# Remote-controlled microphone stand

**Who and why**
- For schools, lecture halls and small theatres, ordered from our catalogue.
- Speakers of different heights follow one another. The sound operator needs to correct the microphone's height from the booth.

**Goals and limits**
- 200 stands a year.
- Carries 0.5 kg. Holds vocal microphones with a 1:12 tapered handle, 24.8 mm across at mid-grip, and guides the 6 mm cord.
- Remote height travel of 305 mm in 15 s or less. Height holds without power. A button kept down at either end does no damage.
- With hand adjustment, the microphone works from 1.3 to 1.7 m above the floor and 550 mm ahead of the stand's axis.
- The set height holds 100 N pressed down; the reaching arm holds its angle against 4.5 N m.
- Floor footprint within 350 mm; mass up to 9 kg without microphone.
- Stays standing when tilted 10 degrees at full height and reach with full load.
- No opening admits a finger to moving parts (ISO 13857).
- Drive noise is not noticeable through the microphone.
- Indoor use, 20 up-and-down moves a day, 250 days a year, for five years.

**Must fit**
- Our separate radio receiver: 12 V, reversed for up and down, on a two-pole 6.35 mm plug. 16 W running, 5 A at most.
- 5/8 inch, 27-thread male studs on the upright and at the arm's end, for customers' own accessories.

**Cost**
- Works cost below €450.

**Our shop**
- A small general machine shop with fabrication and assembly. Regional suppliers offer castings, forgings, pressings, sheet metal, extrusions, mouldings, printing, plating and painting; components come from catalogues.

## Design

**What has to move, and what tries to tip it**

Three loads matter: the weight the drive lifts, the moment of a microphone far out on the arm, and tipping. I expect about 1.9 kg of moving stand plus 0.5 kg of microphone, so 24 N. With guide friction I ask 50 N of the lift.

Balancing the arm is tempting. With the boom slid fully forward and its rod drawn out, the microphone sits 558 mm out and the tail weight only 112 mm back, so balance needs 0.5 × 558 / 112 = 2.5 kg, high up. That breaks the mass limit. I fit a small steel weight, 20 mm by 78 mm, and let a clamp hold the angle.

Three 25 mm feet within a 350 mm circle put the tipping line at most 162.5 / 2 + 10.75 = 92 mm from the axis. Six rubber feet on a 140 mm radius give 140 × cos 30° + 10.75 = 132 mm, under a 305 mm base. The base is a grey iron dome, sand cast: the mass lies low, and the hollow takes the motor's lower end. Its wall is 7.3 mm. The lugs for the feet are thicker and blend into it in a radius. Only the column's land, the thread and the holes are machined.

**Lifting without a brake**

A belt on a 20 mm pulley needs 50 N × 10 mm = 0.5 N m, and a brake to hold height. A Tr10 × 2 screw at 30% efficiency needs 50 × 0.002 / (2π × 0.3) = 0.053 N m. Its 4 degree lead angle locks itself. I buy a 12 V planetary gearmotor giving 0.1 N m at 750 rpm: 94 N at the mast, rated 90 N, at 750 / 60 × 2 = 25 mm/s. It draws 1.3 A running and 4 A stalled.

The motor stands shaft-up in the column's foot, so no power lead moves with the mast. Two short leads join it to the jack in the base.

There are no limit switches. Each stroke ends on a 5 mm rubber ring, and a thermal protector in the motor cuts the current if the button stays down. So everything in the lift must bear the stall's 330 N. The screw's 7.5 mm core, pinned over 311 mm, buckles near 3 kN. A 627 ball bearing with 1,370 N static rating takes push and pull. Its housing screws onto the motor mount and bridges the coupling, which has 1 mm free at each end and carries torque only. When the mast is driven up, the reaction pushes the drive down onto one M5 set screw in the mount's groove. Past the screw's 0.6 mm chamfer that is 330 N on 5 × 0.9 mm, or 73 MPa, which 6061 bears.

**Keeping fingers out of the column's slot**

The column is drawn 6061 tube, 48.3 mm by 3.68 mm. In steel it would weigh 2 kg more and take the stand past 9 kg. The mast is steel tube, 28 mm by 1.5 mm; a fine thread at its top still leaves about 0.9 mm of wall.

Two acetal sleeves guide the mast, 329 mm apart between centres. An arm moment of 4.5 N m loads each with 14 N, so friction stays near 5 N. A ball plunger with an acetal ball takes up the remaining play without marking the paint.

The mast must not turn with the screw. A key running in a plain 10 mm slot would leave an opening for a finger, and a key's head near the surface could pinch a fingertip. So I mill a slit only 4 mm wide. Its bronze key is 3.8 mm wide and ends 2.3 mm inside the slit's edges, where ISO 13857 asks 2 mm. An M2 screw holds the key, since the 4.7 mm head of an M2.5 would not enter the slit. With the mast down, 105 mm remains between the cap and the clutch's ring. A gap of 35 mm would spare a finger, but could crush a whole hand round the mast and keep it caught until the mast is driven up again. At 105 mm the 100 mm of ISO 13854 remains even with the rubber ring squeezed.

**Three hand clamps and a pivot**

The rest of the height range is a 22 mm aluminium tube in the mast, with 184 mm of travel. A side screw would dent it, so a split acetal collet closes on it in a 15 degree cone. At 3 N m by hand on the 33 mm thread I get about 3 / (0.2 × 0.033) = 455 N of push. With friction of 0.2 that gives some 180 N of grip. Pressing down draws the collet deeper.

At the boom's pivot a 5.5 mm tongue sits in a fork between two hard rubber discs, drawn up by an M8 bolt. Holding 4.5 N m takes 4.5 / (2 × 0.4 × 0.0125) = 450 N. The sliding bar gives 40 N × 53 mm = 2.1 N m, so about 1,300 N, part of which goes into springing the fork's cheeks. Socket and cradle are investment cast in A356: milling a fork, a long sleeve and a side boss from solid wastes most of the block.

The boom is a 14 mm steel tube with a 10 mm rod of 7075 inside. Each slides under a thumb screw. The tube's wall is 1 mm, so a brass shoe spreads the screw's push there; on the solid rod the stud bears directly.

**Keeping the motor out of the sound**

The microphone's holder stands on an oval loop of natural rubber, clamped by steel plates whose standoffs stop the screws from crushing it. Yoke, foot and holder are PA12, sintered from powder. If a mould costs €4,000, three moulds add €60 to each stand in the first year. At 200 a year and a €450 aim, printing wins. The holder's slit bore follows the 1:12 taper, so the microphone wedges in by hand. A straight handle will not hold.

**Putting it together, and getting the motor out**

The bearing goes on the screw and into its housing, then the housing onto the motor and its mount. The mast, with lower guide, rubber ring, plug and nut, slides into the column from below; the key goes in through the slit. A bench lead then runs the screw into the nut until the mount's flange meets the column's end. The column screws into the base and the motor is plugged in underneath. Upper tube, clutch, adapter, swivel, boom and mount follow from above. For service the motor is unplugged, the column unscrews from the base, one set screw is released, and on the bench lead the drive runs itself out.

**Check against the brief**

- Travel and time: met, 305 mm in 12.2 s against 15 s.
- Holds without power: met, by the screw's lead angle. The thread's slope is 2 / (π × 9) = 0.07, and 30% efficiency means friction of about 0.16.
- Button kept down: the load path is sized for 330 N, without the rotor's momentum as it meets the rubber ring. That peak is to be worked out from the rotor's inertia; the thermal cut-out is to be tested.
- Load of 0.5 kg: met by the lift, 90 N rated against 50 N. The holder's grip is to be tested. The cord has a clip on the boom.
- Height: met. With the boom level and everything down the microphone's axis is at 1,216 mm; with lift and upper tube fully up it is at 1,216 + 305 + 184 = 1,705 mm, still 558 mm out. Raising the boom 5 degrees, with the microphone kept level, adds about 48 mm and leaves 553 mm of reach.
- Reach: met, 558 mm against 550 mm.
- 100 N on the height clamp and 4.5 N m on the arm: to be tested. Both hold on paper with the friction assumed.
- Footprint: met, 305 mm.
- Mass: my budget was 7.3 kg with a microphone. The pieces add up to an estimated 8.1 kg without one. That is over my budget but inside 9 kg; to be weighed.
- Tilt of 10 degrees: not shown yet, and to be tested; the margin on paper is thinner than my estimate of the masses is sure. In the worst pose, at full height and reach, the microphone is tipped forward on its joint and lies 558 + 55 = 613 mm out. I estimate the centre of the loaded stand's 8.6 kg at 454 mm above the floor and 46 mm ahead of the axis, so it tips at atan((132 − 46) / 454) = 10.7 degrees. A boom rod 80 mm longer would bring that just below 10. A wider base would buy more, at the cost of mass. Before release the centre is to be worked out from weighed pieces; if it falls short, the base must grow toward 350 mm.
- Finger openings: open until the key is gauged, and to be tested. The 4 mm slit's edges lie 24.07 mm from the column's axis and the key ends at 21.8 mm. With 0.15 mm of play round the mast and 0.12 mm round the lower sleeve, 24.07 − 21.8 − 0.27 = 2.00 mm remains, just the 2 mm that ISO 13857 asks. That leaves nothing for tolerances, so at assembly the key's depth is to be gauged with the mast pushed toward the slit, and a key that stands too high is to be faced off. The key bears on only 1.3 mm of wall: its hold and its wear there are to be tested.
- Noise: to be tested.
- Life: 20 double strokes a day come to about 170 motor hours in five years; to be tested.
- Supply: met, 15.6 W running against 16 W and 4 A at stall against 5 A, on a 6.35 mm jack.
- Studs: met, 5/8 inch 27 on the upright and at the boom's tip.
- Cost: not costed. Printed nylon, the bought gearmotor and the absence of switches and brake serve it, but castings, bought parts and shop hours are still to be priced against €450.

Two points remain. Only the cap's close bore keeps dust out, and the slit has no cover: the life test is to include dust, and if the nut wears, the screw needs a wiper. And the stand is to be carried by its column, not by its mast, which calls for a label that isn't in the model yet.

design.py (build123d, millimetres) builds the pieces and their assembly, and ends with product, the parts list, where each made piece names the folder of its shop programs. Its other words: bodies: what moves as one, the first standing still; joins: how the copies of a body hold; joints: a tree, each at 0 in the pose drawn; after: joints that move first; holds_by: the pair that keeps a setting, or hand, or load; flexible: thin and springy; stops: copies that meet at the end of a range; couples: gears, screws, belts and cables; cables: drawn only; order: each copy with the way it comes from, and how far; show: about six seconds of the product at work; carries: the load of its use; yearly: how many are made in a year; spec: the ratings, loads, sizes and flows of such a product; drives: what moves each axis; tools: tool points with their payload; unit: two parts of one bought reducer or screw. Part 1 of 3:

FILE: design.py
"""Radio-controlled floor microphone stand: a 12 V screw drive in the column lifts a mast with clutch, boom and shock mount."""

import math

from build123d import *


# ---- Shop standards
EDGE, SMALL_EDGE = 0.5, 0.3  # lead-in on bores, spigots and thread starts, and on thin walls
PRESS = 0.08  # interference of a turned spigot in its bore; a knurl's crests stand 0.2 a side over that
SLIP = 0.1  # play of a turned spigot that is pinned or bonded
RELIEF = 2.5  # width of a thread relief
RELIEF_IN = 0.3  # an inside relief is so much wider than its thread
RELIEF_OUT = 1.5  # an outside relief is so many pitches narrower than its thread
FINE = 1  # pitch of the fine threads on the tubes
PITCH = {2: 0.4, 3: 0.5, 4: 0.7, 5: 0.8, 6: 1, 8: 1.25}  # metric coarse
CLEAR = {2: 2.2, 3: 3.4}  # clearance holes
STUD_D, STUD_PITCH = 15.875, 25.4 / 27  # microphone thread, 5/8 inch 27 UNS

# ---- Pose and ranges
LIFT_STROKE, HEIGHT_RANGE = 305, 184  # by motor and by hand
BOOM_ANGLE = 23  # above the horizontal
BOOM_FALL, BOOM_RISE = 89.6, 88.7  # from the horizontal, until it lies against the upright
COLLAR_ROLL = 9
MIC_ANGLE, MIC_STOP = 4, 12  # against the boom: as it stands, and where the saddle meets the yoke
UNDO = 180  # half a turn opens each clamp
BAR_ANGLE = 44  # of the locking bar, from plumb
SLOT_AZIMUTH = 132  # the slot faces the back, the plunger the front
JACK_AZIMUTH = 57
FOOT_AZIMUTH = JACK_AZIMUTH - 30

# ---- Base
BASE_D = 305
RIM_Z, RIM_LEAN, RIM_EDGE = 6.5, 1.5, 3
BASE_WALL, RIM_WALL = 7.3, 6
DOME_R, DOME_Z = 340, 54.2
LAND_D, LAND_Z, BLEND_D = 52, 55, 68  # machined land that the column stands on, and its blend into the dome
BOSS_D, BOSS_Z = 64, 41
CAST_FILLET, CAST_DRAFT = 3, 3
FEET, FOOT_CIRCLE = 6, 140  # out at the rim, so that the stand tips 132 from its axis: 10 degrees at full height and reach with 0.5 kg
PAD_D, PAD_FILLET = 26, 2  # lugs for the feet
FOOT_THREAD, FOOT_TAP, FOOT_DRILL = 4, 8.5, 10.5
JACK_R, JACK_Z, JACK_SEAT_D, JACK_HOLE = 60, 46, 17, 9.7  # for a 6.35 mm jack with a 3/8 inch neck
JACK_PANEL, JACK_PAD_D, JACK_DISH = 4.5, 28, 6

# ---- Drive
GEAR_Z = 99  # front face of the gearhead
GEAR_D, GEAR_L, GEAR_BOSS_D, GEAR_BOSS_H = 28, 30, 16, 2
GEAR_PCD, GEAR_SCREW, GEAR_SCREW_L, GEAR_TAP = 22, 3, 8, 5
MOTOR_D, MOTOR_L = 36, 50
MOTOR_RPM = 750  # at the gearhead's shaft, with 0.1 N m
LIFT_FORCE, LIFT_PEAK = 90, 330  # newtons: on a 2 mm lead at 30%, 0.1 N m gives 94 and the stall's 0.35 N m gives 330
SOCKET_BOX, SOCKET_X = (10, 11, 7), 12  # keyed two-pole socket on the motor's end cap
PLUG_BOX, PLUG_IN, LEAD_GAP, LEAD_D = (12, 8.6, 4.6), 7, 4, 1.8
PLUG_GRIP = 0.04
LEAD_LOOP = (18, 7, 8)  # the leads hang so far before, beside and under the plug, which leaves slack to pull it
SHAFT_D, SHAFT_FLAT, SHAFT_L, SHAFT_CUT = 6, 5.5, 14, 9
DRIVE_SEAT = 41.4  # bored in the column's foot for the motor mount and the bearing housing
DRIVE_D = DRIVE_SEAT - SLIP
MOUNT_FLANGE_D, MOUNT_FLANGE_H = 44, 2  # stops on the column's end, and passes the base's thread
MOUNT_PLATE, MOUNT_HOLE, MOUNT_CLEAR = 4, 8, 0.5  # the can and the gearhead's boss stand clear
MOUNT_THREAD, MOUNT_SPIGOT = 34, 9  # carries the bearing housing
MOUNT_SCREW_Z, MOUNT_SCREW_L = 88, 5
SINK_D = 6.8  # countersink for ISO 10642 M3
AXIAL_GAP = 1  # between the coupling and all that lies over or under it: it carries torque only
COUPLING_D, COUPLING_L, COUPLING_SCREW_AT = 20, 20, 4.5
COUPLING_SLITS, COUPLING_SLIT, COUPLING_STEP = 4, 0.4, 1.4
COUPLING_Z = GEAR_Z + MOUNT_PLATE + AXIAL_GAP
SET_SCREW, SET_SCREW_L = 4, 5
SET_SCREW_Z = (COUPLING_Z + COUPLING_SCREW_AT, COUPLING_Z + COUPLING_L - COUPLING_SCREW_AT)
BEARING_BORE, BEARING_D, BEARING_H, BEARING_RINGS = 7, 22, 7, (11.8, 12.3)  # ball bearing 627, 1370 N static: takes the screw's push and pull
HOUSING_Z = GEAR_Z + MOUNT_PLATE - MOUNT_SPIGOT
HOUSING_DEEP, HOUSING_ROOM, HOUSING_ACCESS = 12, 26, 5  # its thread, the coupling's room, and the way to the upper set screw
HOUSING_FLOOR, HOUSING_HOLE, HOUSING_LIP, HOUSING_NECK = 2, 19, 3, 2  # the floor bears on the outer ring only
BEARING_Z = COUPLING_Z + COUPLING_L + AXIAL_GAP + HOUSING_FLOOR
HOUSING_TOP = BEARING_Z + BEARING_H + HOUSING_LIP
CIRCLIP_T, CIRCLIP_GROOVE, CIRCLIP_SLOT = 1, 23, 1.1  # DIN 472 22 x 1, over the outer ring
CIRCLIP_BAND, CIRCLIP_LUG, CIRCLIP_GAP, CIRCLIP_EYE = 2.5, 4.2, 5.1, 2
E_CLIP_D, E_CLIP_T, E_CLIP_GROOVE, E_CLIP_SLOT, E_CLIP_MOUTH = 11, 0.7, 5, 0.75, 4.1  # DIN 6799 5, under the inner ring
SCREW_D, SCREW_LEAD, SCREW_L, SCREW_JOURNAL = 10, 2, 340, 10  # Tr10 x 2, with a journal for the coupling
SCREW_Z = BEARING_Z + BEARING_H
BUFFER_T, BUFFER_STRETCH = 5, 0.4  # a ring of 50 Shore A ends the stroke each way, and gives 1 mm at the stall
OVERRUN = 2  # metal meets metal no sooner than so far past either end
BUFFER_Z = HOUSING_TOP - HOUSING_NECK
NUT_Z = BUFFER_Z + BUFFER_T
NUT_D, NUT_L, NUT_FLANGE_D, NUT_FLANGE_H = 16, 30, 38, 3.5
NUT_WAIST_D, NUT_WAIST = 14, (15, 27)
NUT_PCD, NUT_SCREWS, NUT_SCREW, NUT_SCREW_L = 30, 3, 3, 10  # countersunk, since the flange lands on the lower buffer

# ---- Mast
MAST_D, MAST_TOP = 28, 955
MAST_BORE, MAST_THREAD_L = 25, 15
PLUG_FLANGE_H, PLUG_SEAT, PLUG_SPIGOT = 7.5, 25.4, 18  # the flange carries the upper buffer, clear of the column's bore
MAST_Z = NUT_Z + NUT_FLANGE_H + PLUG_FLANGE_H
MAST_L = MAST_TOP - MAST_Z
PIN_D, PIN_L, PIN_WALL, PIN_SLOT, PIN_SUNK = 3, 5, 0.6, 0.4, 0.2  # two spring pins hold the plug in the foot of each tube

# ---- Column: drawn tube ASTM B210, 1.9 x 0.145 inch, with its bore held to 0.13
COLUMN_D, COLUMN_WALL, COLUMN_TOP = 48.3, 3.68, 831
COLUMN_BORE = COLUMN_D - 2 * COLUMN_WALL
COLUMN_L = COLUMN_TOP - LAND_Z
COLUMN_THREAD, COLUMN_PITCH, COLUMN_SPIGOT = 46, 1.5, 13
CAP_H, CAP_EDGE, CAP_BORE = 5, 1.7, 29
CAP_SEAT, CAP_SPIGOT = 42.5, 10  # bored down to a shoulder for the top sleeve
PLUNGER_Z = 808
SIDE_SCREW, GROOVE_W = 5, 5.1  # flush set screws end in grooves, so the drive and the guide sleeve go in at any angle
GUIDE_D, GUIDE_H, GUIDE_BORE, GUIDE_GROOVE_D = 40.7, 15, 28.3, 31.8  # the sleeve under the slot
GUIDE_SCREW_L, GUIDE_AZIMUTHS = 8, (45, 225)  # from the slot: two screws face each other and share the upper buffer's push
GUIDE_Z = MAST_Z + BUFFER_T + LIFT_STROKE
KEY_D, KEY_BLADE, KEY_L, KEY_SINK = 6.9, 3.8, 2.3, 4.2  # the bush that runs in the slit, and ends over 2 mm inside it (ISO 13857)
KEY_Z = GUIDE_Z + GUIDE_H + OVERRUN + KEY_D / 2  # with the mast down
KEY_NOSE, KEY_NUT_NECK = 19.5, 7.7  # the nut's neck stands out of the mast to this radius, and carries the bush
KEY_NUT_D, KEY_NUT_L, KEY_NUT_KNURL = 8, 32.9, 3  # lies across the mast, knurled in the far wall
KEY_SCREW, KEY_SCREW_L, KEY_TAP, KEY_DRILL = 2, 6, 5, 6.5  # its head passes the slit
SLIT_W, SLIT_RUN = 4, 4.3  # too narrow for a finger (ISO 13857) or a cord, and so much longer than the stroke at each end
TOP_SLEEVE_Z, TOP_SLEEVE_H = KEY_Z + LIFT_STROKE + OVERRUN + KEY_D / 2, 12

# ---- Clutch
CLUTCH_Z, CLUTCH_RING_D, CLUTCH_RING_H = 941, 34, 6  # over 100 above the cap, which spares a hand round the mast (ISO 13854)
CLUTCH_THREAD, CLUTCH_L, CLUTCH_BORE = 33, 46, 22.3
COLLET_TIP_D, COLLET_ANGLE, COLLET_CONE, COLLET_H = 25, 15, 10, 16  # steep enough to let go
COLLET_SUNK, COLLET_ROOM, COLLET_SLIT = 8, 3, 2
COLLET_Z = CLUTCH_Z + CLUTCH_L - COLLET_SUNK
WASHER_D, WASHER_BORE, WASHER_T = 31, 22.6, 2
GRIP_D, GRIP_H, GRIP_BAND, GRIP_EDGE = 38, 55, 6, 1.2
GRIP_SKIRT, GRIP_SKIRT_D, GRIP_BORE = 12, 34, 23  # plain bores under the thread and round the tube
GRIP_Z = CLUTCH_Z + CLUTCH_RING_H + 1
GRIP_DEEP = COLLET_Z + COLLET_H + WASHER_T - GRIP_Z
FLUTES, FLUTE_D, FLUTE_DEEP = 32, 10, 0.4  # straight ribs for the hand
FLUTE_END_R = 2  # each flute runs out into the band in a radius, with no square edge for the hand

# ---- Upper tube and top adapter
ADAPTER_Z, ADAPTER_COLLAR_D, ADAPTER_COLLAR_H = 1016, 26, 17
ADAPTER_FOOT_D, ADAPTER_NECK_D, ADAPTER_TAPER, ADAPTER_STUD = 19.5, STUD_D, 45, 18
ADAPTER_DEEP, ADAPTER_BORE = 14, 10
HEIGHT_DOWN = ADAPTER_Z - GRIP_Z - GRIP_H - FINE * UNDO / 360  # the open sleeve stands higher
UPPER_D = 22
UPPER_Z = MAST_TOP - (HEIGHT_RANGE - HEIGHT_DOWN)
UPPER_L = ADAPTER_Z + ADAPTER_DEEP - UPPER_Z
UPPER_BORE, UPPER_THREAD_L = 19, 13
STOP_D, STOP_H, STOP_SPIGOT_D, STOP_SPIGOT, STOP_VENT = 24.6, 30, 18.7, 16, 10
LOCK_RING_D, LOCK_RING_H = 19.5, 4

# ---- Swivel
PIVOT_Z, SWIVEL_Z = 1139, 1084
NECK_D, NECK_H = 21, 21
NECK_TAP, NECK_DRILL = 14.5, 17
TONGUE_R, TONGUE_FLARE, TONGUE_ROOT = 19.5, 5, 26  # the root lies so far above the socket's mouth
TONGUE_T = 5.5
DISC_D, DISC_SQUARE, DISC_T, DISC_SQUEEZE = 36, 8.2, 2.5, 0.1  # 90 Shore A
DISC_PLAY = 0.15  # beside each disc, between faces masked from the coat, so that the open lock lets go
FORK_R, FORK_W = 20, 17
FORK_ROOT = 25  # cheeks so long spring 0.35 each, which takes up the play and what casting and discs stray
FORK_GAP = TONGUE_T + 2 * (DISC_T + DISC_PLAY)  # the bolt draws the cheeks onto the discs; they are drawn unsprung
BOLT_D, BOLT_L, BOLT_THREAD_L, BOLT_SHANK = 8, 30, 22, 7.2  # carriage bolt DIN 603
BOLT_HEAD_D, BOLT_HEAD_H, BOLT_NECK = 20, 4.5, 5
BOLT_HOLE, BOLT_SQUARE = 8.2, 8.5
BOLT_WASHER = (16, 8.4, 1.6)  # ISO 7089
BARREL_D, BARREL_L, BARREL_TAP, BARREL_DRILL, BARREL_BAR_AT = 14, 28, 14.5, 16.5, 23
BAR_D, BAR_L, BAR_HOLE = 5, 53, 5.2
BAR_THREAD, BAR_END, BAR_RELIEF = 4, 5.4, 1.1
BALL_D, BALL_FLAT, BALL_DEEP = 16, 7, 6

# ---- Boom; places along it count from the pivot toward the tail
BOOM_H = 35  # from the pivot to the boom's axis
CRADLE_D, CRADLE_L, CRADLE_BORE = 18, 122, 14.3
CRADLE_RING_D, CRADLE_RING_L, CRADLE_EDGE = 22.5, 24, 1.2
CRADLE_KNOB_AT = -53
CRADLE_BOSS_D, CRADLE_BOSS_H, CRADLE_TAP = 15, 21, 12.5
SHOE_D, SHOE_T = 6.5, 3.5  # spreads the stud's push over the thin tube
TUBE_D = 14
TUBE_BORE, TUBE_SEAT_D, TUBE_FRONT_SEAT, TUBE_REAR_SEAT = 12, 13.8, 12, 20
COLLAR_AT, COLLAR_D, COLLAR_L, COLLAR_BORE, COLLAR_KNOB_AT = -140, 20, 28, 10.2, 9
WEIGHT_AT, WEIGHT_D, WEIGHT_L, WEIGHT_EDGE = 223, 20, 78, 1.2
WEIGHT_PIN_L = 20
TUBE_AT = COLLAR_AT + COLLAR_L - TUBE_FRONT_SEAT
TUBE_L = WEIGHT_AT + TUBE_REAR_SEAT - TUBE_AT
ROD_AT, ROD_D = -306, 10
ROD_L, ROD_THREAD, ROD_END = 250, 8, 12
ROD_STOP_D, ROD_STOP_L = 11.6, 14
TIP_L = 14
KNOB_D, KNOB_H, KNOB_HUB_D, KNOB_HUB_H, KNOB_EDGE = 22, 8, 15, 3, 2
KNOB_HEAD_D, KNOB_HEAD_H = 10, 7  # knurled head of each knob's stud
COLLAR_STUD, COLLAR_STUD_L, CRADLE_STUD, CRADLE_STUD_L = 5, 12, 8, 14
CLIP_AT, CLIP_W, CLIP_WALL, CLIP_DROP = 182, 12, 1.6, 20
CLIP_MOUTH, CLIP_GRIP = 12, 0.5
CORD_D, CORD_MOUTH, CORD_WALL = 6, 5.4, 1.3  # the lips let a cord go at half the pull that takes the jaws off the boom

# ---- Shock mount; places count from its pivot, x toward the microphone's tail
MIC_PIVOT_AT = -340
YOKE_D, YOKE_L, YOKE_FLANGE_AT, YOKE_FLANGE_D = 21, 29, 18, (23.5, 26)
INSERT_D, INSERT_L, INSERT_DEEP, INSERT_RELIEF = 19, 11, 9, 1.5  # the stud tightens on the cup's floor
YOKE_SPOT_D, YOKE_SPOT = 15, 8.5  # the flat round the tilt screw's head
YOKE_ROOT, YOKE_SEAT, YOKE_RECESS_D, YOKE_NUT_AF = 12, 5.5, 9, 7.3
TILT_SCREW, TILT_SCREW_L, TILT_HOLE = 4, 16, 4.3
TILT_WASHER_D, TILT_WASHER_T, TILT_SQUEEZE = 17, 1, 0.15
LUG_R, LUG_T = 9.5, 6
YOKE_GAP = LUG_T + 2 * (TILT_WASHER_T - TILT_SQUEEZE)
SADDLE_L, SADDLE_BELLY, SADDLE_LIP = 39, 13, 1.5
SADDLE_Z, SADDLE_T, SADDLE_W, SADDLE_SINK = 16.5, 2.5, 26, 6.2  # screw seats
LOOP_L, LOOP_H, LOOP_BAND, LOOP_KNEE, LOOP_R = 58, 20, 3.8, 8, 7
LOOP_W, LOOP_SQUEEZE = 26, 0.15  # at 75 Shore A, so wide a loop keeps 0.5 kg from rolling over, three times over
LOOP_Z = SADDLE_Z + SADDLE_T - LOOP_SQUEEZE + LOOP_H / 2
PLATE_L, PLATE_W, PLATE_T, PLATE_CORNER = 37, 20, 1.5, 2
PLATE_SCREW, PLATE_SCREW_L, PLATE_SCREW_AT = 3, 6, 12.5
STANDOFF_D, STANDOFF_L = 4.2, 5  # clinched in the plates: the screws tighten on them, not on the rubber
STANDOFF_HEX, STANDOFF_HEAD, STANDOFF_GROOVE = 4.8, 0.9, (3.8, 0.35)  # each screw draws the head into the plate, against 220 N of rubber
PLATE_SWELL = (9, 0.25)  # the metal that each head pushes aside, with what fills the standoff's groove
PLATE_GAP = LOOP_H / 2 - LOOP_BAND + LOOP_SQUEEZE  # from the loop's middle to each plate's outer face
HOLDER_Z, HOLDER_WALL, HOLDER_TOP_L, HOLDER_L, HOLDER_WIDEST = 55, 3.8, 28, 54, 41
HOLDER_KEEL_Z, HOLDER_KEEL_L = 33.5, 38
HOLDER_KEEL_W, HOLDER_SLOT = 30, 7.5  # the slit bore wedges handles of 1:12 taper, not straight ones
HOLDER_EDGE = 0.8  # leads the handle in
HOLDER_SEAT = LOOP_Z + LOOP_H / 2 - LOOP_SQUEEZE
HOLDER_SCREW_Z = HOLDER_SEAT + SADDLE_T  # top of the countersunk heads

# ---- Microphone, the load
HANDLE_D, HANDLE_TAPER, HANDLE_TAIL, HANDLE_HEAD = 24.8, 1 / 12, 46, -58
HEAD_D, HEAD_AT, HEAD_RING_D, HEAD_RING = 34, -65, 37, (-75, -70.5)
BAND_D, BAND = 51, (-96, -92)
GRILLE_D, GRILLE_NOSE = 50, -122
MESH_WIRES, MESH_WIRE, MESH_RELIEF, MESH_PITCH, MESH_EYE = 32, 1, 0.12, 3.5, 6
SWITCH_AT, SWITCH_BOX, SWITCH_PLATE = -28, (5, 6, 3.5), (26, 11)
XLR_D, XLR_DEEP, XLR_PIN_D, XLR_PIN_R = 16, 14, 2.4, 4

# ---- Small bought parts
FOOT_D, FOOT_TOE_D, FOOT_H, FOOT_EDGE = 25, 23.5, RIM_Z, 1
FOOT_HOLE, FOOT_SINK, FOOT_SEAT, FOOT_WASHER_D, FOOT_SCREW_L = 4.3, 9, 3, 12, 10
JACK_BODY, JACK_NECK_D, JACK_PITCH, JACK_NECK_L, JACK_BORE, JACK_REACH = (16, 19, 25), 9.5, 0.794, 8, 6.45, 31
JACK_COLLAR_D, JACK_COLLAR = 12, (-4, -2)  # of the bushing, moulded into the body
JACK_NUT_AF, JACK_NUT_T, JACK_TAG, JACK_TAG_AT = 12.7, 2, (2, 0.5, 6), 6
PLUNGER_D, PLUNGER_L, PLUNGER_BALL, PLUNGER_NOSE, PLUNGER_SLOT = 6, 14, 3.5, 0.6, (1, 1.2)  # an acetal ball, which spares the mast's paint; partly pressed in
# head diameter, head height, key or recess size
HEADS = {("button", 3): (5.7, 1.65, 2), ("button", 4): (7.6, 2.2, 2.5), ("sunk", 2): (3.8, 0.9, 1.5), ("sunk", 3): (6.72, 1.86, 2)}
SINK_DROP = (SINK_D - HEADS["sunk", 3][0]) / 2  # a countersunk head lies so far under the face
KEY_DROP = (KEY_SINK - HEADS["sunk", KEY_SCREW][0]) / 2
LOCK_NUT_AF, LOCK_NUT_HEX, LOCK_NUT_H, LOCK_NUT_COLLAR = 7, 3.2, 5, (6.6, 5.6)  # ISO 10511 M4

LOW = (Align.CENTER, Align.CENTER, Align.MIN)
HIGH = (Align.CENTER, Align.CENTER, Align.MAX)


# ================================================================ Features that many pieces share
def barrel(d, z0, z1, mode=Mode.ADD):
    """A round length about the z axis."""
    with Locations((0, 0, z0)):
        Cylinder(d / 2, z1 - z0, align=LOW, mode=mode)


def bore(d, z0, z1):
    barrel(d, z0, z1, Mode.SUBTRACT)


def taper(d0, d1, z0, z1, mode=Mode.ADD):
    with Locations((0, 0, z0)):
        Cone(d0 / 2, d1 / 2, z1 - z0, align=LOW, mode=mode)


def threaded_spigot(d, pitch, shoulder, end, relief=RELIEF):
    """An outside thread with its relief at the shoulder."""
    neck = shoulder + math.copysign(relief, end - shoulder)
    barrel(d - RELIEF_OUT * pitch, *sorted((shoulder, neck)))
    barrel(d, *sorted((neck, end)))


def threaded_bore(d, depth, relief=RELIEF):
    """An inside thread from z = 0 upward, with its relief at the floor."""
    bore(d, 0, depth)
    bore(d + RELIEF_IN, depth - relief, depth)


def groove(d, floor_d, z, width):
    """An outside groove, centred on z, in a length that is still solid."""
    bore(d, z - width / 2, z + width / 2)
    barrel(floor_d, z - width / 2, z + width / 2)


def point(d):
    """Length of a 118 degree drill's point."""
    return d / 2 / math.tan(math.radians(59))


def tapped_hole(d, pitch, tapped, drilled):
    """A blind thread from z = 0 upward, ending in the drill's point."""
    core = round(d - pitch, 1)
    with Locations((0, 0, 0)):
        Cylinder(d / 2, tapped, align=LOW, mode=Mode.SUBTRACT)
        Cylinder(core / 2, drilled, align=LOW, mode=Mode.SUBTRACT)
    taper(core, 0, drilled, drilled + point(core), Mode.SUBTRACT)


def side_hole(d, z, r0, r1, azimuth=0):
    """A radial hole from radius r0 out to r1."""
    with Locations(radial(azimuth, r0, z)):
        Cylinder(d / 2, r1 - r0, align=LOW, mode=Mode.SUBTRACT)


def rims(part, *circles):
    """The circular edges about the z axis with these (diameter, z)."""
    return [e for e in part.edges().filter_by(GeomType.CIRCLE) for d, z in circles
            if abs(e.radius - d / 2) < 1e-3 and (e.arc_center - Vector(0, 0, z)).length < 1e-3]


def radial(azimuth, r, z):
    """A place whose z axis points outward."""
    return Location((0, 0, z), (0, 0, azimuth)) * Location((r, 0, 0), (0, 90, 0))


def dome(r, under=0):
    """Height of the base's dome at radius r, or of the sphere that lies so far under it."""
    return DOME_Z - DOME_R + math.sqrt((DOME_R - under) ** 2 - r**2)


def handle_d(x):
    """Diameter of the microphone's handle, and of the holder's bore."""
    return HANDLE_D - HANDLE_TAPER * x


def collet_d(z):
    """Diameter of the collet's cone, so far above its tip."""
    return COLLET_TIP_D + 2 * z * math.tan(math.radians(COLLET_ANGLE))


# ================================================================ Base and column
def base_casting(stock=0.0):
    """The base before machining, with so much stock on the land."""
    top_r, foot_r, boss_r = BASE_D / 2 - RIM_LEAN, BASE_D / 2 - RIM_WALL, BOSS_D / 2
    inner_r, root_r = foot_r - RIM_LEAN, boss_r + 1
    lug, jack_pad = foot_lug(), base_pad(JACK_PAD_D, JACK_R, JACK_Z - JACK_PANEL)
    with BuildPart() as casting:
        with BuildSketch(Plane.XZ) as section:
            with BuildLine():
                Polyline((root_r, dome(root_r, BASE_WALL)), (boss_r, BOSS_Z), (0, BOSS_Z), (0, LAND_Z), (LAND_D / 2, LAND_Z))
                crown = RadiusArc((BLEND_D / 2, dome(BLEND_D / 2)), (top_r, dome(top_r)), DOME_R)
                TangentArc(crown @ 0, (LAND_D / 2, LAND_Z), tangent=-(crown % 0))
                Polyline((top_r, dome(top_r)), (BASE_D / 2, RIM_Z), (foot_r, RIM_Z), (inner_r, dome(inner_r, BASE_WALL)))
                RadiusArc((inner_r, dome(inner_r, BASE_WALL)), (root_r, dome(root_r, BASE_WALL)), BASE_WALL - DOME_R)
            make_face()
            fillet([v for v in section.vertices() if abs(v.X - top_r) < 1e-3], RIM_EDGE)
            fillet([v for v in section.vertices() if min(abs(v.X - inner_r), abs(v.X - root_r)) < 1e-3], CAST_FILLET)
        revolve(axis=Axis.Z)
        if stock:
            taper(LAND_D, LAND_D - stock, LAND_Z, LAND_Z + stock)
        with PolarLocations(0, FEET, FOOT_AZIMUTH):
            add(lug)
        with PolarLocations(0, 1, JACK_AZIMUTH):
            add(jack_pad)
            add(jack_seat(JACK_SEAT_D, Pos(JACK_R, 0, JACK_Z)), mode=Mode.SUBTRACT)
            add(jack_seat(JACK_PAD_D - 3, Pos(JACK_R, 0, JACK_Z - JACK_PANEL) * Rot(180, 0, 0)), mode=Mode.SUBTRACT)
    return casting.part


def foot_lug():
    """A blunt cone that stands square to the dome and blends into it, cut level for the foot."""
    centre = dome(0) - DOME_R
    lean = math.atan2(FOOT_CIRCLE, FOOT_H - centre)
    toe, toe_r = FOOT_CIRCLE / math.sin(lean) - PAD_D / 2 * math.sin(lean), PAD_D / 2 * math.cos(lean)
    roof, slope = DOME_R - BASE_WALL - SMALL_EDGE, math.tan(lean + math.radians(CAST_DRAFT))
    root_r = toe_r + (roof - toe) * slope
    brim_r, top = root_r + PAD_FILLET, roof + 2
    with BuildPart() as lug:
        with BuildSketch(Plane.XZ) as section:
            Polygon((0, toe - 1), (toe_r - slope, toe - 1), (root_r, roof), (brim_r, roof), (brim_r, top), (0, top), align=None)
            fillet(section.vertices().sort_by_distance((root_r, roof, 0))[0], PAD_FILLET)
        cone = revolve(axis=Axis.Z, mode=Mode.PRIVATE)
        with Locations(Location((0, 0, centre), (0, math.degrees(lean), 0))):
            add(cone)
        barrel(BASE_D - RIM_WALL - 2, FOOT_H, LAND_Z, Mode.INTERSECT)  # ends inside the rim
    return lug.part


def jack_seat(d, floor):
    """A dished recess in the dome's slope, with its flat floor at that place."""
    with BuildPart() as seat:
        with Locations(floor):
            Cylinder(d / 2 + JACK_DISH, 2 * JACK_DISH, align=LOW)
        fillet(seat.edges().filter_by(GeomType.CIRCLE).sort_by_distance(floor.position)[0], JACK_DISH)
    return seat.part


def base_pad(d, r, z):
    """A drafted pad under the dome, at radius r; its slanted top lies inside the wall."""
    middle = dome(r, BASE_WALL / 2)
    with BuildPart() as pad:
        with BuildSketch(Plane((r, 0, z))):
            Circle(d / 2)
        with BuildSketch(Plane((r, 0, z + d))):
            Circle(d / 2 + d * math.tan(math.radians(CAST_DRAFT)))
        loft()
        split(bisect_by=Plane((r, 0, middle), z_dir=(r, 0, math.sqrt(DOME_R**2 - r**2))), keep=Keep.BOTTOM)
    return pad.part


def make_base():
    with BuildPart() as base:
        add(base_casting())
        bore(COLUMN_THREAD, BOSS_Z, LAND_Z)
        with PolarLocations(FOOT_CIRCLE, FEET, FOOT_AZIMUTH), Locations((0, 0, FOOT_H)):
            tapped_hole(FOOT_THREAD, PITCH[FOOT_THREAD], FOOT_TAP, FOOT_DRILL)
        with PolarLocations(JACK_R, 1, JACK_AZIMUTH):
            bore(JACK_HOLE, JACK_Z - JACK_PANEL, JACK_Z)
    return base.part


def make_column():
    outer = COLUMN_D / 2
    with BuildPart() as column:
        barrel(COLUMN_D, 0, COLUMN_L)
        threaded_spigot(COLUMN_THREAD, COLUMN_PITCH, 0, -COLUMN_SPIGOT)
        bore(COLUMN_BORE, -COLUMN_SPIGOT, COLUMN_L)
        bore(DRIVE_SEAT, -COLUMN_SPIGOT, HOUSING_TOP - LAND_Z)
        bore(CAP_SEAT, TOP_SLEEVE_Z - LAND_Z, COLUMN_L)
        chamfer(rims(column, (COLUMN_THREAD, -COLUMN_SPIGOT), (CAP_SEAT, COLUMN_L)), EDGE)
        chamfer(rims(column, (DRIVE_SEAT, -COLUMN_SPIGOT)), SMALL_EDGE)
        with BuildSketch(Plane.YZ):
            with Locations((0, KEY_Z + LIFT_STROKE / 2 - LAND_Z)):
                SlotCenterToCenter(LIFT_STROKE + 2 * SLIT_RUN, SLIT_W, rotation=90)
        extrude(amount=COLUMN_D, mode=Mode.SUBTRACT)
        side_hole(SIDE_SCREW, MOUNT_SCREW_Z - LAND_Z, 0, outer)
        for azimuth in GUIDE_AZIMUTHS:
            side_hole(SIDE_SCREW, GUIDE_Z + GUIDE_H / 2 - LAND_Z, 0, outer, azimuth)
        side_hole(PLUNGER_D, PLUNGER_Z - LAND_Z, 0, outer, 180)
    return column.part


def make_cap():
    with BuildPart() as cap:
        barrel(COLUMN_D, 0, CAP_H)
        barrel(CAP_SEAT + PRESS, -CAP_SPIGOT, 0)
        bore(CAP_BORE, -CAP_SPIGOT, CAP_H)
        chamfer(rims(cap, (COLUMN_D, CAP_H)), CAP_EDGE)
        chamfer(rims(cap, (CAP_SEAT + PRESS, -CAP_SPIGOT), (CAP_BORE, -CAP_SPIGOT), (CAP_BORE, CAP_H)), EDGE)
    return cap.part


def make_guide_sleeve():
    with BuildPart() as sleeve:
        barrel(GUIDE_D, 0, GUIDE_H)
        groove(GUIDE_D, GUIDE_GROOVE_D, GUIDE_H / 2, GROOVE_W)  # takes the ends of the guide screws
        bore(GUIDE_BORE, 0, GUIDE_H)
        chamfer(rims(sleeve, *((d, z) for d in (GUIDE_D, GUIDE_BORE) for z in (0, GUIDE_H))), EDGE)
    return sleeve.part


def make_top_sleeve():
    with BuildPart() as sleeve:
        barrel(CAP_SEAT + PRESS, 0, TOP_SLEEVE_H)
        bore(GUIDE_BORE, 0, TOP_SLEEVE_H)
        chamfer(sleeve.edges().filter_by(GeomType.CIRCLE), SMALL_EDGE)
    return sleeve.part


def make_buffer():
    with BuildPart() as ring:
        barrel(NUT_FLANGE_D, 0, BUFFER_T)
        bore(MAST_D - BUFFER_STRETCH, 0, BUFFER_T)
    return ring.part


# ================================================================ Drive
def make_motor_mount():
    """About the gearhead's front face."""
    stop, shoulder = LAND_Z - COLUMN_SPIGOT - GEAR_Z, HOUSING_Z - GEAR_Z
    foot, can_top = stop - MOUNT_FLANGE_H, MOUNT_CLEAR - GEAR_L
    with BuildPart() as mount:
        barrel(MOUNT_FLANGE_D, foot, stop)
        barrel(DRIVE_D, stop, shoulder)
        threaded_spigot(MOUNT_THREAD, FINE, shoulder, MOUNT_PLATE)
        groove(DRIVE_D, COLUMN_D - 2 * MOUNT_SCREW_L, MOUNT_SCREW_Z - GEAR_Z, GROOVE_W)  # the mount screw tightens on its floor
        bore(MOTOR_D + MOUNT_CLEAR, foot, can_top)
        bore(GEAR_D + SLIP, can_top, 0)
        bore(GEAR_BOSS_D + MOUNT_CLEAR, 0, GEAR_BOSS_H + MOUNT_CLEAR / 2)
        bore(MOUNT_HOLE, 0, MOUNT_PLATE)
        chamfer(rims(mount, (MOUNT_THREAD, MOUNT_PLATE), (DRIVE_D, shoulder), (MOTOR_D + MOUNT_CLEAR, foot), (GEAR_D + SLIP, can_top)), EDGE)
        chamfer(rims(mount, (MOUNT_FLANGE_D, foot)), SMALL_EDGE)
        with Locations((0, 0, MOUNT_PLATE)), PolarLocations(GEAR_PCD / 2, 4, 45):
            CounterSinkHole(CLEAR[GEAR_SCREW] / 2, SINK_D / 2, MOUNT_PLATE, 90)
    return mount.part


def make_bearing_housing():
    """Screws onto the motor mount and bridges the coupling, so that the lift's load passes round it."""
    floor, ledge, top = (z - HOUSING_Z for z in (BEARING_Z, BUFFER_Z, HOUSING_TOP))
    with BuildPart() as housing:
        barrel(DRIVE_D, 0, ledge)
        barrel(MAST_D, ledge, top)  # carries the lower buffer
        threaded_bore(MOUNT_THREAD, HOUSING_DEEP)
        bore(HOUSING_ROOM, 0, floor - HOUSING_FLOOR)
        bore(HOUSING_HOLE, 0, floor)
        bore(BEARING_D, floor, top)
        bore(CIRCLIP_GROOVE, floor + BEARING_H, floor + BEARING_H + CIRCLIP_SLOT)
        chamfer(rims(housing, (DRIVE_D, 0), (DRIVE_D, ledge), (MOUNT_THREAD, 0)), EDGE)
        chamfer(rims(housing, (MAST_D, top), (BEARING_D, top)), SMALL_EDGE)
        side_hole(HOUSING_ACCESS, SET_SCREW_Z[1] - HOUSING_Z, 0, DRIVE_D / 2)
    return housing.part


def make_gearhead():
    with BuildPart() as gearhead:
        barrel(GEAR_D, -GEAR_L, 0)
        barrel(GEAR_BOSS_D, 0, GEAR_BOSS_H)
        chamfer(rims(gearhead, (GEAR_D, 0)), EDGE)
        bore(SHAFT_D + 0.1, -GEAR_TAP, GEAR_BOSS_H)
        with PolarLocations(GEAR_PCD / 2, 4, 45):
            bore(GEAR_SCREW, -GEAR_TAP, 0)
    return gearhead.part


def make_motor():
    end = -GEAR_L - MOTOR_L
    with BuildPart() as motor:
        barrel(MOTOR_D, end, -GEAR_L)
        fillet(motor.edges().filter_by(GeomType.CIRCLE), 1)
        barrel(MOTOR_D / 3, end - 2, end)  # rear bearing
        with Locations((SOCKET_X, 0, end)):
            Box(*SOCKET_BOX, align=HIGH)
        with Locations((SOCKET_X + SOCKET_BOX[0] / 2 - PLUG_IN, 0, end - SOCKET_BOX[2] / 2)):
            add(plug_block(PLUG_BOX[1] - PLUG_GRIP), mode=Mode.SUBTRACT)
    return motor.part


def plug_block(width):
    with BuildPart() as plug:
        Box(PLUG_BOX[0], width, PLUG_BOX[2], align=(Align.MIN, Align.CENTER, Align.CENTER))
        chamfer(plug.edges().filter_by(Axis.X).group_by(Axis.Z)[-1], 1)  # the key
    return plug.part


def make_motor_plug():
    return plug_block(PLUG_BOX[1])


def make_motor_shaft():
    with BuildPart() as shaft:
        barrel(SHAFT_D, -GEAR_TAP, SHAFT_L)
        chamfer(rims(shaft, (SHAFT_D, SHAFT_L)), EDGE)
        with Locations((SHAFT_FLAT, 0, SHAFT_L)):
            Box(SHAFT_D, SHAFT_D, SHAFT_CUT, align=HIGH, mode=Mode.SUBTRACT)
    return shaft.part


def make_bearing_inner():
    with BuildPart() as ring:
        barrel(BEARING_RINGS[0], 0, BEARING_H)
        bore(BEARING_BORE, 0, BEARING_H)
    return ring.part


def make_bearing_outer():
    """The outer ring with its balls and shields."""
    with BuildPart() as ring:
        barrel(BEARING_D, 0, BEARING_H)
        chamfer(ring.edges().filter_by(GeomType.CIRCLE), SMALL_EDGE)
        bore(BEARING_RINGS[1], 0, BEARING_H)
    return ring.part


def make_circlip():
    outer = CIRCLIP_GROOVE / 2
    eye_r = outer - CIRCLIP_LUG + CIRCLIP_EYE
    spread = math.degrees(math.asin((CIRCLIP_GAP / 2 + CIRCLIP_EYE) / eye_r))
    with BuildPart() as ring:
        with BuildSketch():
            Circle(outer)
            with Locations((CIRCLIP_BAND / 5, 0)):  # the band thins toward its lugs
                Circle(outer - CIRCLIP_BAND * 4 / 5, mode=Mode.SUBTRACT)
            with PolarLocations(eye_r, 2, -spread, 2 * spread, endpoint=True):
                Circle(CIRCLIP_EYE)
                Circle(CIRCLIP_EYE / 2, mode=Mode.SUBTRACT)
            Rectangle(outer, CIRCLIP_GAP, align=(Align.MIN, Align.CENTER), mode=Mode.SUBTRACT)
        extrude(amount=CIRCLIP_T)
    return ring.part


def make_e_clip():
    """Open toward +x."""
    with BuildPart() as clip:
        with BuildSketch():
            Circle(E_CLIP_D / 2)
            Circle(E_CLIP_GROOVE / 2, mode=Mode.SUBTRACT)
            Rectangle(E_CLIP_D, E_CLIP_MOUTH, align=(Align.MIN, Align.CENTER), mode=Mode.SUBTRACT)
        extrude(amount=E_CLIP_T)
    return clip.part


def make_coupling():
    with BuildPart() as coupling:
        barrel(COUPLING_D, 0, COUPLING_L)
        bore(SHAFT_D, 0, COUPLING_L)
        chamfer(coupling.edges().filter_by(GeomType.CIRCLE), EDGE)
        for z in (COUPLING_SCREW_AT, COUPLING_L - COUPLING_SCREW_AT):
            side_hole(SET_SCREW, z, 0, COUPLING_D / 2)
        for k in range(COUPLING_SLITS):
            with Locations(Location((0, 0, COUPLING_L / 2 + (k - (COUPLING_SLITS - 1) / 2) * COUPLING_STEP), (0, 0, 180 * k))):
                with Locations((0, COUPLING_D / 4, 0)):
                    Box(COUPLING_D, COUPLING_D, COUPLING_SLIT, mode=Mode.SUBTRACT)
    return coupling.part


def make_lead_screw():
    """About the shoulder that stands on its bearing."""
    step = -BEARING_H - HOUSING_FLOOR
    end = step - SCREW_JOURNAL
    with BuildPart() as screw:
        barrel(SCREW_D, 0, SCREW_L)
        barrel(BEARING_BORE, step, 0)
        groove(BEARING_BORE, E_CLIP_GROOVE, -BEARING_H - E_CLIP_SLOT / 2, E_CLIP_SLOT)
        barrel(SHAFT_D, end, step)
        chamfer(rims(screw, (SCREW_D, SCREW_L)), SCREW_LEAD / 2)
        chamfer(rims(screw, (BEARING_BORE, step)), SMALL_EDGE)
        chamfer(rims(screw, (SHAFT_D, end)), EDGE)
        with Locations((SHAFT_FLAT, 0, end)):
            Box(SHAFT_D, SHAFT_D, SHAFT_CUT, align=LOW, mode=Mode.SUBTRACT)
    return screw.part


def make_lead_nut():
    with BuildPart() as nut:
        barrel(NUT_FLANGE_D, 0, NUT_FLANGE_H)
        barrel(NUT_D, 0, NUT_WAIST[0])
        barrel(NUT_WAIST_D, *NUT_WAIST)  # sprung fingers that take out the backlash
        taper(NUT_WAIST_D, NUT_D, NUT_WAIST[1], NUT_L)
        bore(SCREW_D + 0.1, 0, NUT_L)
        with PolarLocations(NUT_PCD / 2, NUT_SCREWS):
            bore(CLEAR[NUT_SCREW], 0, NUT_FLANGE_H)
            Cone(SINK_D / 2, 0, SINK_D / 2, align=LOW, mode=Mode.SUBTRACT)
    return nut.part


def make_nut_plug():
    with BuildPart() as plug:
        barrel(NUT_FLANGE_D, -PLUG_FLANGE_H, 0)
        barrel(PLUG_SEAT - SLIP, 0, PLUG_SPIGOT)
        bore(NUT_D + SLIP, -PLUG_FLANGE_H, PLUG_SPIGOT)
        chamfer(rims(plug, (NUT_FLANGE_D, 0), (NUT_FLANGE_D, -PLUG_FLANGE_H), (PLUG_SEAT - SLIP, PLUG_SPIGOT), (NUT_D + SLIP, -PLUG_FLANGE_H)), EDGE)
        side_hole(PIN_D, PLUG_SPIGOT / 2, -PLUG_SEAT / 2, PLUG_SEAT / 2)
        with PolarLocations(NUT_PCD / 2, NUT_SCREWS):
            bore(NUT_SCREW, -PLUG_FLANGE_H, 0)
    return plug.part


# ================================================================ Mast and clutch
def make_mast():
    with BuildPart() as mast:
        barrel(MAST_D, 0, MAST_L)
        bore(MAST_BORE, 0, MAST_L)
        bore(PLUG_SEAT, 0, PLUG_SPIGOT + 1)
        chamfer(rims(mast, (MAST_D, MAST_L)), EDGE)
        chamfer(rims(mast, (PLUG_SEAT, 0)), SMALL_EDGE)
        side_hole(PIN_D, PLUG_SPIGOT / 2, -MAST_D / 2, MAST_D / 2)
        side_hole(KEY_D + SLIP, KEY_Z - MAST_Z, 0, MAST_D / 2)
        side_hole(KEY_NUT_D, KEY_Z - MAST_Z, 0, MAST_D / 2, 180)
    return mast.part


def key_blank():
    """The key bush as turned."""
    with BuildPart() as blank:
        barrel(KEY_D, 0, KEY_L)
        chamfer(rims(blank, (KEY_D, 0), (KEY_D, KEY_L)), SMALL_EDGE)
        with Locations((0, 0, KEY_L)):
            CounterSinkHole(CLEAR[KEY_SCREW] / 2, KEY_SINK / 2, KEY_L, 90)
    return blank.part


def make_key_bush():
    """Two flats leave a blade along x, which slides on the slit's flanks."""
    with BuildPart() as bush:
        add(key_blank())
        with GridLocations(0, KEY_BLADE + KEY_D, 1, 2):
            Box(KEY_D, KEY_D, KEY_L, align=LOW, mode=Mode.SUBTRACT)
    return bush.part


def make_key_nut():
    with BuildPart() as nut:
        barrel(KEY_D, 0, KEY_NUT_NECK)
        barrel(KEY_NUT_D - SLIP, KEY_NUT_NECK, KEY_NUT_L)
        taper(KEY_NUT_D - SLIP, KEY_NUT_D + PRESS, KEY_NUT_L - KEY_NUT_KNURL - 1, KEY_NUT_L - KEY_NUT_KNURL)
        barrel(KEY_NUT_D + PRESS, KEY_NUT_L - KEY_NUT_KNURL, KEY_NUT_L)  # knurled
        tapped_hole(KEY_SCREW, PITCH[KEY_SCREW], KEY_TAP, KEY_DRILL)
        chamfer(rims(nut, (KEY_D, 0), (KEY_NUT_D + PRESS, KEY_NUT_L)), SMALL_EDGE / 2)
    return nut.part


def make_clutch_body():
    tip = CLUTCH_L - COLLET_SUNK
    with BuildPart() as body:
        barrel(CLUTCH_RING_D, 0, CLUTCH_RING_H)
        threaded_spigot(CLUTCH_THREAD, FINE, CLUTCH_RING_H, CLUTCH_L)
        bore(CLUTCH_BORE, 0, CLUTCH_L)
        threaded_bore(MAST_D, MAST_TOP - CLUTCH_Z)
        taper(collet_d(-COLLET_ROOM), collet_d(COLLET_SUNK), tip - COLLET_ROOM, CLUTCH_L, Mode.SUBTRACT)
        chamfer(rims(body, (CLUTCH_RING_D, 0)), 2 * EDGE)
        chamfer(rims(body, (CLUTCH_THREAD, CLUTCH_L), (MAST_D, 0)), EDGE)
    return body.part


def make_collet():
    top_d = collet_d(COLLET_CONE)
    with BuildPart() as collet:
        taper(COLLET_TIP_D, top_d, 0, COLLET_CONE)
        barrel(top_d, COLLET_CONE, COLLET_H)
        bore(UPPER_D, 0, COLLET_H)
        chamfer(rims(collet, (top_d, COLLET_H), (UPPER_D, COLLET_H), (UPPER_D, 0)), EDGE)
        Box(top_d, COLLET_SLIT, COLLET_H, align=(Align.MIN, Align.CENTER, Align.MIN), mode=Mode.SUBTRACT)
    return collet.part


def make_clutch_washer():
    with BuildPart() as washer:
        barrel(WASHER_D, 0, WASHER_T)
        bore(WASHER_BORE, 0, WASHER_T)
    return washer.part


def make_clutch_sleeve():
    with BuildPart() as flute:
        barrel(FLUTE_D, 0, GRIP_H - GRIP_BAND)
        fillet(rims(flute, (FLUTE_D, GRIP_H - GRIP_BAND)), FLUTE_END_R)
    with BuildPart() as sleeve:
        barrel(GRIP_D, 0, GRIP_H)
        bore(GRIP_BORE, 0, GRIP_H)
        threaded_bore(CLUTCH_THREAD, GRIP_DEEP)
        bore(GRIP_SKIRT_D, 0, GRIP_SKIRT)
        chamfer(rims(sleeve, (GRIP_D, GRIP_H)), GRIP_EDGE)
        chamfer(rims(sleeve, (GRIP_D, 0), (GRIP_SKIRT_D, 0), (GRIP_BORE, GRIP_H)), EDGE)
        with PolarLocations((GRIP_D + FLUTE_D) / 2 - FLUTE_DEEP, FLUTES):
            add(flute.part, mode=Mode.SUBTRACT)
    return sleeve.part


def make_upper_tube():
    with BuildPart() as tube:
        barrel(UPPER_D, 0, UPPER_L)
        bore(UPPER_BORE, 0, UPPER_L)
        chamfer(rims(tube, (UPPER_D, UPPER_L), (UPPER_BORE, 0)), EDGE)
        side_hole(PIN_D, STOP_SPIGOT / 2, -UPPER_D / 2, UPPER_D / 2)
    return tube.part


def make_tube_stop():
    with BuildPart() as stop:
        barrel(STOP_D, -STOP_H, 0)
        barrel(STOP_SPIGOT_D, 0, STOP_SPIGOT)
        bore(STOP_VENT, -STOP_H, STOP_SPIGOT)
        chamfer(rims(stop, (STOP_D, -STOP_H), (STOP_SPIGOT_D, STOP_SPIGOT)), 2 * EDGE)
        side_hole(PIN_D, STOP_SPIGOT / 2, -STOP_D / 2, STOP_D / 2)
    return stop.part


def make_top_adapter():
    neck = ADAPTER_COLLAR_H + ADAPTER_TAPER
    with BuildPart() as adapter:
        barrel(ADAPTER_COLLAR_D, 0, ADAPTER_COLLAR_H)
        taper(ADAPTER_FOOT_D, ADAPTER_NECK_D, ADAPTER_COLLAR_H, neck)
        threaded_spigot(STUD_D, STUD_PITCH, neck, neck + ADAPTER_STUD)
        threaded_bore(UPPER_D, ADAPTER_DEEP)
        bore(ADAPTER_BORE, 0, neck + ADAPTER_STUD)
        chamfer(rims(adapter, (ADAPTER_COLLAR_D, ADAPTER_COLLAR_H)), 2 * EDGE)
        chamfer(rims(adapter, (ADAPTER_COLLAR_D, 0), (UPPER_D, 0), (STUD_D, neck + ADAPTER_STUD)), EDGE)
    return adapter.part


def make_lock_ring():
    with BuildPart() as ring:
        barrel(LOCK_RING_D, 0, LOCK_RING_H)
        bore(STUD_D, 0, LOCK_RING_H)
        chamfer(rims(ring, (LOCK_RING_D, 0), (LOCK_RING_D, LOCK_RING_H)), EDGE)
    return ring.part


# ================================================================ Swivel
def swivel_blank():
    """The socket before its holes: a neck that swells to a ball, cut away on both sides to leave the tongue."""
    pivot = PIVOT_Z - SWIVEL_Z
    with BuildPart() as blank:
        with BuildSketch(Plane.XZ):
            with BuildLine():
                lean = math.atan2(NECK_D / 2, pivot - NECK_H) - math.asin(TONGUE_R / math.hypot(NECK_D / 2, pivot - NECK_H))
                tangent = (TONGUE_R * math.cos(lean), pivot + TONGUE_R * math.sin(lean))
                Polyline((0, pivot + TONGUE_R), (0, 0), (NECK_D / 2 - EDGE, 0), (NECK_D / 2, EDGE), (NECK_D / 2, NECK_H), tangent)
                RadiusArc(tangent, (0, pivot + TONGUE_R), -TONGUE_R)
            make_face()
        revolve(axis=Axis.Z)
        with BuildSketch(Plane.YZ) as sides:
            with Locations((TONGUE_T / 2 + TONGUE_R, TONGUE_ROOT), (-TONGUE_T / 2 - TONGUE_R, TONGUE_ROOT)):
                Rectangle(2 * TONGUE_R, pivot, align=(Align.CENTER, Align.MIN))
            fillet(sides.vertices().group_by(Axis.Y)[0], TONGUE_FLARE)
        extrude(amount=2 * TONGUE_R, both=True, mode=Mode.SUBTRACT)
    return blank.part


def make_swivel_socket():
    with BuildPart() as socket:
        add(swivel_blank())
        tapped_hole(STUD_D, STUD_PITCH, NECK_TAP, NECK_DRILL)
        side_hole(BOLT_HOLE, PIVOT_Z - SWIVEL_Z, -TONGUE_R, TONGUE_R, 90)
    return socket.part

def cradle_blank():
    """The cradle before its holes, about the pivot: a sleeve along x with a ring at each end, on a fork."""
    with BuildPart() as blank:
        with BuildSketch(Plane.XY.offset(BOOM_H)) as section:
            Rectangle(CRADLE_L, CRADLE_D / 2, align=(Align.CENTER, Align.MIN))
            with GridLocations(CRADLE_L - CRADLE_RING_L, 0, 2, 1):
                Rectangle(CRADLE_RING_L, CRADLE_RING_D / 2, align=(Align.CENTER, Align.MIN))
            fillet(section.vertices().group_by(Axis.Y)[-1], CRADLE_EDGE)
            fillet(section.vertices().group_by(Axis.Y)[1], CRADLE_EDGE * 0.75)
        revolve(axis=Axis((0, 0, BOOM_H), (1, 0, 0)))
        with BuildSketch(Plane.XZ):
            Circle(FORK_R)
            Rectangle(2 * FORK_R, BOOM_H, align=(Align.CENTER, Align.MIN))
        extrude(amount=FORK_W / 2, both=True)
        with BuildSketch(Plane.YZ):
            with Locations((0, FORK_ROOT)):
                RectangleRounded(FORK_GAP, 3 * FORK_R, CRADLE_EDGE, align=(Align.CENTER, Align.MAX))
        extrude(amount=2 * FORK_R, both=True, mode=Mode.SUBTRACT)
        with Locations(Location((CRADLE_KNOB_AT, 0, BOOM_H), (90, 0, 0))):
            barrel(CRADLE_BOSS_D, 0, CRADLE_BOSS_H)
        fillet(blank.edges(Select.LAST).filter_by(GeomType.BSPLINE), CRADLE_EDGE * 0.75)
    return blank.part


def make_cradle():
    with BuildPart() as cradle:
        add(cradle_blank())
        Box(BOLT_SQUARE, FORK_W, BOLT_SQUARE, mode=Mode.SUBTRACT)  # takes the bolt's square neck
        side_hole(CRADLE_BORE, BOOM_H, -CRADLE_L / 2, CRADLE_L / 2)
        with Locations(Location((CRADLE_KNOB_AT, 0, BOOM_H), (90, 0, 0))):
            bore(CRADLE_STUD, CRADLE_BOSS_H - CRADLE_TAP, CRADLE_BOSS_H)
            bore(round(CRADLE_STUD - PITCH[CRADLE_STUD], 1), 0, CRADLE_BOSS_H)  # guides the shoe
    return cradle.part


def make_clamp_shoe():
    """Its hollow lies on the boom tube, which runs along x."""
    with BuildPart() as shoe:
        barrel(SHOE_D, -SHOE_D / 2, SHOE_T)
        chamfer(rims(shoe, (SHOE_D, SHOE_T)), SMALL_EDGE)
        side_hole(TUBE_D, -TUBE_D / 2, -SHOE_D, SHOE_D)
    return shoe.part


def make_friction_disc():
    with BuildPart() as disc:
        barrel(DISC_D, 0, DISC_T)
        Box(DISC_SQUARE, DISC_SQUARE, DISC_T, align=LOW, mode=Mode.SUBTRACT)  # passes the bolt's square neck
    return disc.part


def make_pivot_bolt():
    crown = (BOLT_HEAD_D**2 / 4 + BOLT_HEAD_H**2) / (2 * BOLT_HEAD_H)
    with BuildPart() as bolt:
        with Locations((0, 0, BOLT_HEAD_H - crown)):
            Sphere(crown)
        split(bisect_by=Plane.XY, keep=Keep.TOP)
        Box(BOLT_D, BOLT_D, BOLT_NECK, align=HIGH)
        barrel(BOLT_SHANK, BOLT_THREAD_L - BOLT_L, 0)
        barrel(BOLT_D, -BOLT_L, BOLT_THREAD_L - BOLT_L)
        chamfer(rims(bolt, (BOLT_D, -BOLT_L)), EDGE)
    return bolt.part


def make_bolt_washer():
    d, hole, t = BOLT_WASHER
    with BuildPart() as washer:
        barrel(d, 0, t)
        bore(hole, 0, t)
    return washer.part


def make_barrel_nut():
    with BuildPart() as nut:
        barrel(BARREL_D, 0, BARREL_L)
        tapped_hole(BOLT_D, PITCH[BOLT_D], BARREL_TAP, BARREL_DRILL)
        chamfer(rims(nut, (BARREL_D, BARREL_L)), 2 * EDGE)
        chamfer(rims(nut, (BARREL_D, 0), (BOLT_D, 0)), EDGE)
        side_hole(BAR_HOLE, BARREL_BAR_AT, -BARREL_D / 2, BARREL_D / 2)
    return nut.part


def make_locking_bar():
    with BuildPart() as bar:
        barrel(BAR_D, 0, BAR_L)
        threaded_spigot(BAR_THREAD, PITCH[BAR_THREAD], 0, -BAR_END, BAR_RELIEF)
        threaded_spigot(BAR_THREAD, PITCH[BAR_THREAD], BAR_L, BAR_L + BAR_END, BAR_RELIEF)
        chamfer(rims(bar, (BAR_THREAD, -BAR_END), (BAR_THREAD, BAR_L + BAR_END)), EDGE)
    return bar.part


def make_bar_ball():
    with BuildPart() as ball:
        with Locations((0, 0, BALL_FLAT)):
            Sphere(BALL_D / 2)
        split(bisect_by=Plane.XY, keep=Keep.TOP)
        bore(BAR_THREAD, 0, BALL_DEEP)
    return ball.part


# ================================================================ Boom
def make_boom_tube():
    seat = TUBE_SEAT_D - SLIP
    with BuildPart() as tube:
        barrel(seat, 0, TUBE_L)
        barrel(TUBE_D, TUBE_FRONT_SEAT, TUBE_L - TUBE_REAR_SEAT)
        bore(TUBE_BORE, 0, TUBE_L)
        chamfer(rims(tube, (seat, 0), (seat, TUBE_L)), SMALL_EDGE)
        side_hole(PIN_D, TUBE_L - TUBE_REAR_SEAT / 2, -TUBE_D / 2, TUBE_D / 2)
    return tube.part


def make_boom_collar():
    with BuildPart() as collar:
        barrel(COLLAR_D, 0, COLLAR_L)
        bore(COLLAR_BORE, 0, COLLAR_L)
        bore(TUBE_SEAT_D, COLLAR_L - TUBE_FRONT_SEAT, COLLAR_L)
        chamfer(rims(collar, (COLLAR_D, 0), (COLLAR_D, COLLAR_L)), 2 * EDGE)
        chamfer(rims(collar, (TUBE_SEAT_D, COLLAR_L)), SMALL_EDGE)
        side_hole(COLLAR_STUD, COLLAR_KNOB_AT, 0, COLLAR_D / 2)
    return collar.part


def make_counterweight():
    with BuildPart() as weight:
        barrel(WEIGHT_D, 0, WEIGHT_L)
        bore(TUBE_SEAT_D, 0, TUBE_REAR_SEAT)
        chamfer(rims(weight, (WEIGHT_D, 0), (WEIGHT_D, WEIGHT_L)), WEIGHT_EDGE)
        chamfer(rims(weight, (TUBE_SEAT_D, 0)), EDGE)
        side_hole(PIN_D, TUBE_REAR_SEAT / 2, -WEIGHT_D / 2, WEIGHT_D / 2)
    return weight.part


def make_boom_rod():
    with BuildPart() as rod:
        barrel(ROD_D, 0, ROD_L)
        threaded_spigot(ROD_THREAD, PITCH[ROD_THREAD], 0, -ROD_END)
        threaded_spigot(ROD_THREAD, PITCH[ROD_THREAD], ROD_L, ROD_L + ROD_END)
        chamfer(rims(rod, (ROD_THREAD, -ROD_END), (ROD_THREAD, ROD_L + ROD_END)), 2 * EDGE)
    return rod.part


def make_rod_stop():
    with BuildPart() as stop:
        barrel(ROD_STOP_D, 0, ROD_STOP_L)
        bore(ROD_THREAD, 0, ROD_STOP_L)
        chamfer(rims(stop, (ROD_STOP_D, 0), (ROD_STOP_D, ROD_STOP_L)), SMALL_EDGE)
    return stop.part


def make_tip_stud():
    with BuildPart() as stud:
        barrel(STUD_D, 0, TIP_L)
        bore(ROD_THREAD, 0, TIP_L)
        chamfer(rims(stud, (STUD_D, 0), (STUD_D, TIP_L)), EDGE)
    return stud.part


def make_thumb_knob():
    top = KNOB_HUB_H + KNOB_H
    with BuildPart() as knob:
        barrel(KNOB_HUB_D, 0, KNOB_HUB_H)
        barrel(KNOB_D, KNOB_HUB_H, top)
        bore(KNOB_HEAD_D, 0, KNOB_HEAD_H)
        fillet(rims(knob, (KNOB_D, top)), KNOB_EDGE)
        chamfer(rims(knob, (KNOB_D, KNOB_HUB_H), (KNOB_HEAD_D, 0)), EDGE)
    return knob.part


def knob_stud(d, length):
    with BuildPart() as stud:
        barrel(KNOB_HEAD_D + PRESS, 0, KNOB_HEAD_H)  # knurled
        threaded_spigot(d, PITCH[d], 0, -length)
        chamfer(rims(stud, (KNOB_HEAD_D + PRESS, KNOB_HEAD_H)), EDGE)
        chamfer(rims(stud, (d, -length)), 0.8 * PITCH[d])
    return stud.part


def make_collar_stud():
    return knob_stud(COLLAR_STUD, COLLAR_STUD_L)


def make_cradle_stud():
    return knob_stud(CRADLE_STUD, CRADLE_STUD_L)


def make_cord_clip():
    grip_r, cord_at = (TUBE_D - CLIP_GRIP) / 2, CLIP_DROP - CORD_D * 0.75
    with BuildPart() as clip:
        with BuildSketch():
            with Locations((CLIP_GRIP / 2, 0)):
                Circle(grip_r + CLIP_WALL)
            with Locations((CLIP_DROP / 2, 0)):
                RectangleRounded(CLIP_DROP, CORD_D + 2 * CORD_WALL, 1)
            with Locations((CLIP_GRIP / 2, 0)):  # the back lies on the tube, and the jaws press
                Circle(grip_r, mode=Mode.SUBTRACT)
            with Locations((cord_at - CORD_D / 4, 0)):
                SlotCenterToCenter(CORD_D / 2, CORD_D, mode=Mode.SUBTRACT)
            with Locations((-TUBE_D / 2, 0)):
                Rectangle(TUBE_D, CLIP_MOUTH, mode=Mode.SUBTRACT)
            with Locations((CLIP_DROP, 0)):
                Rectangle(CORD_D, CORD_MOUTH, mode=Mode.SUBTRACT)
        extrude(amount=CLIP_W)
    return clip.part
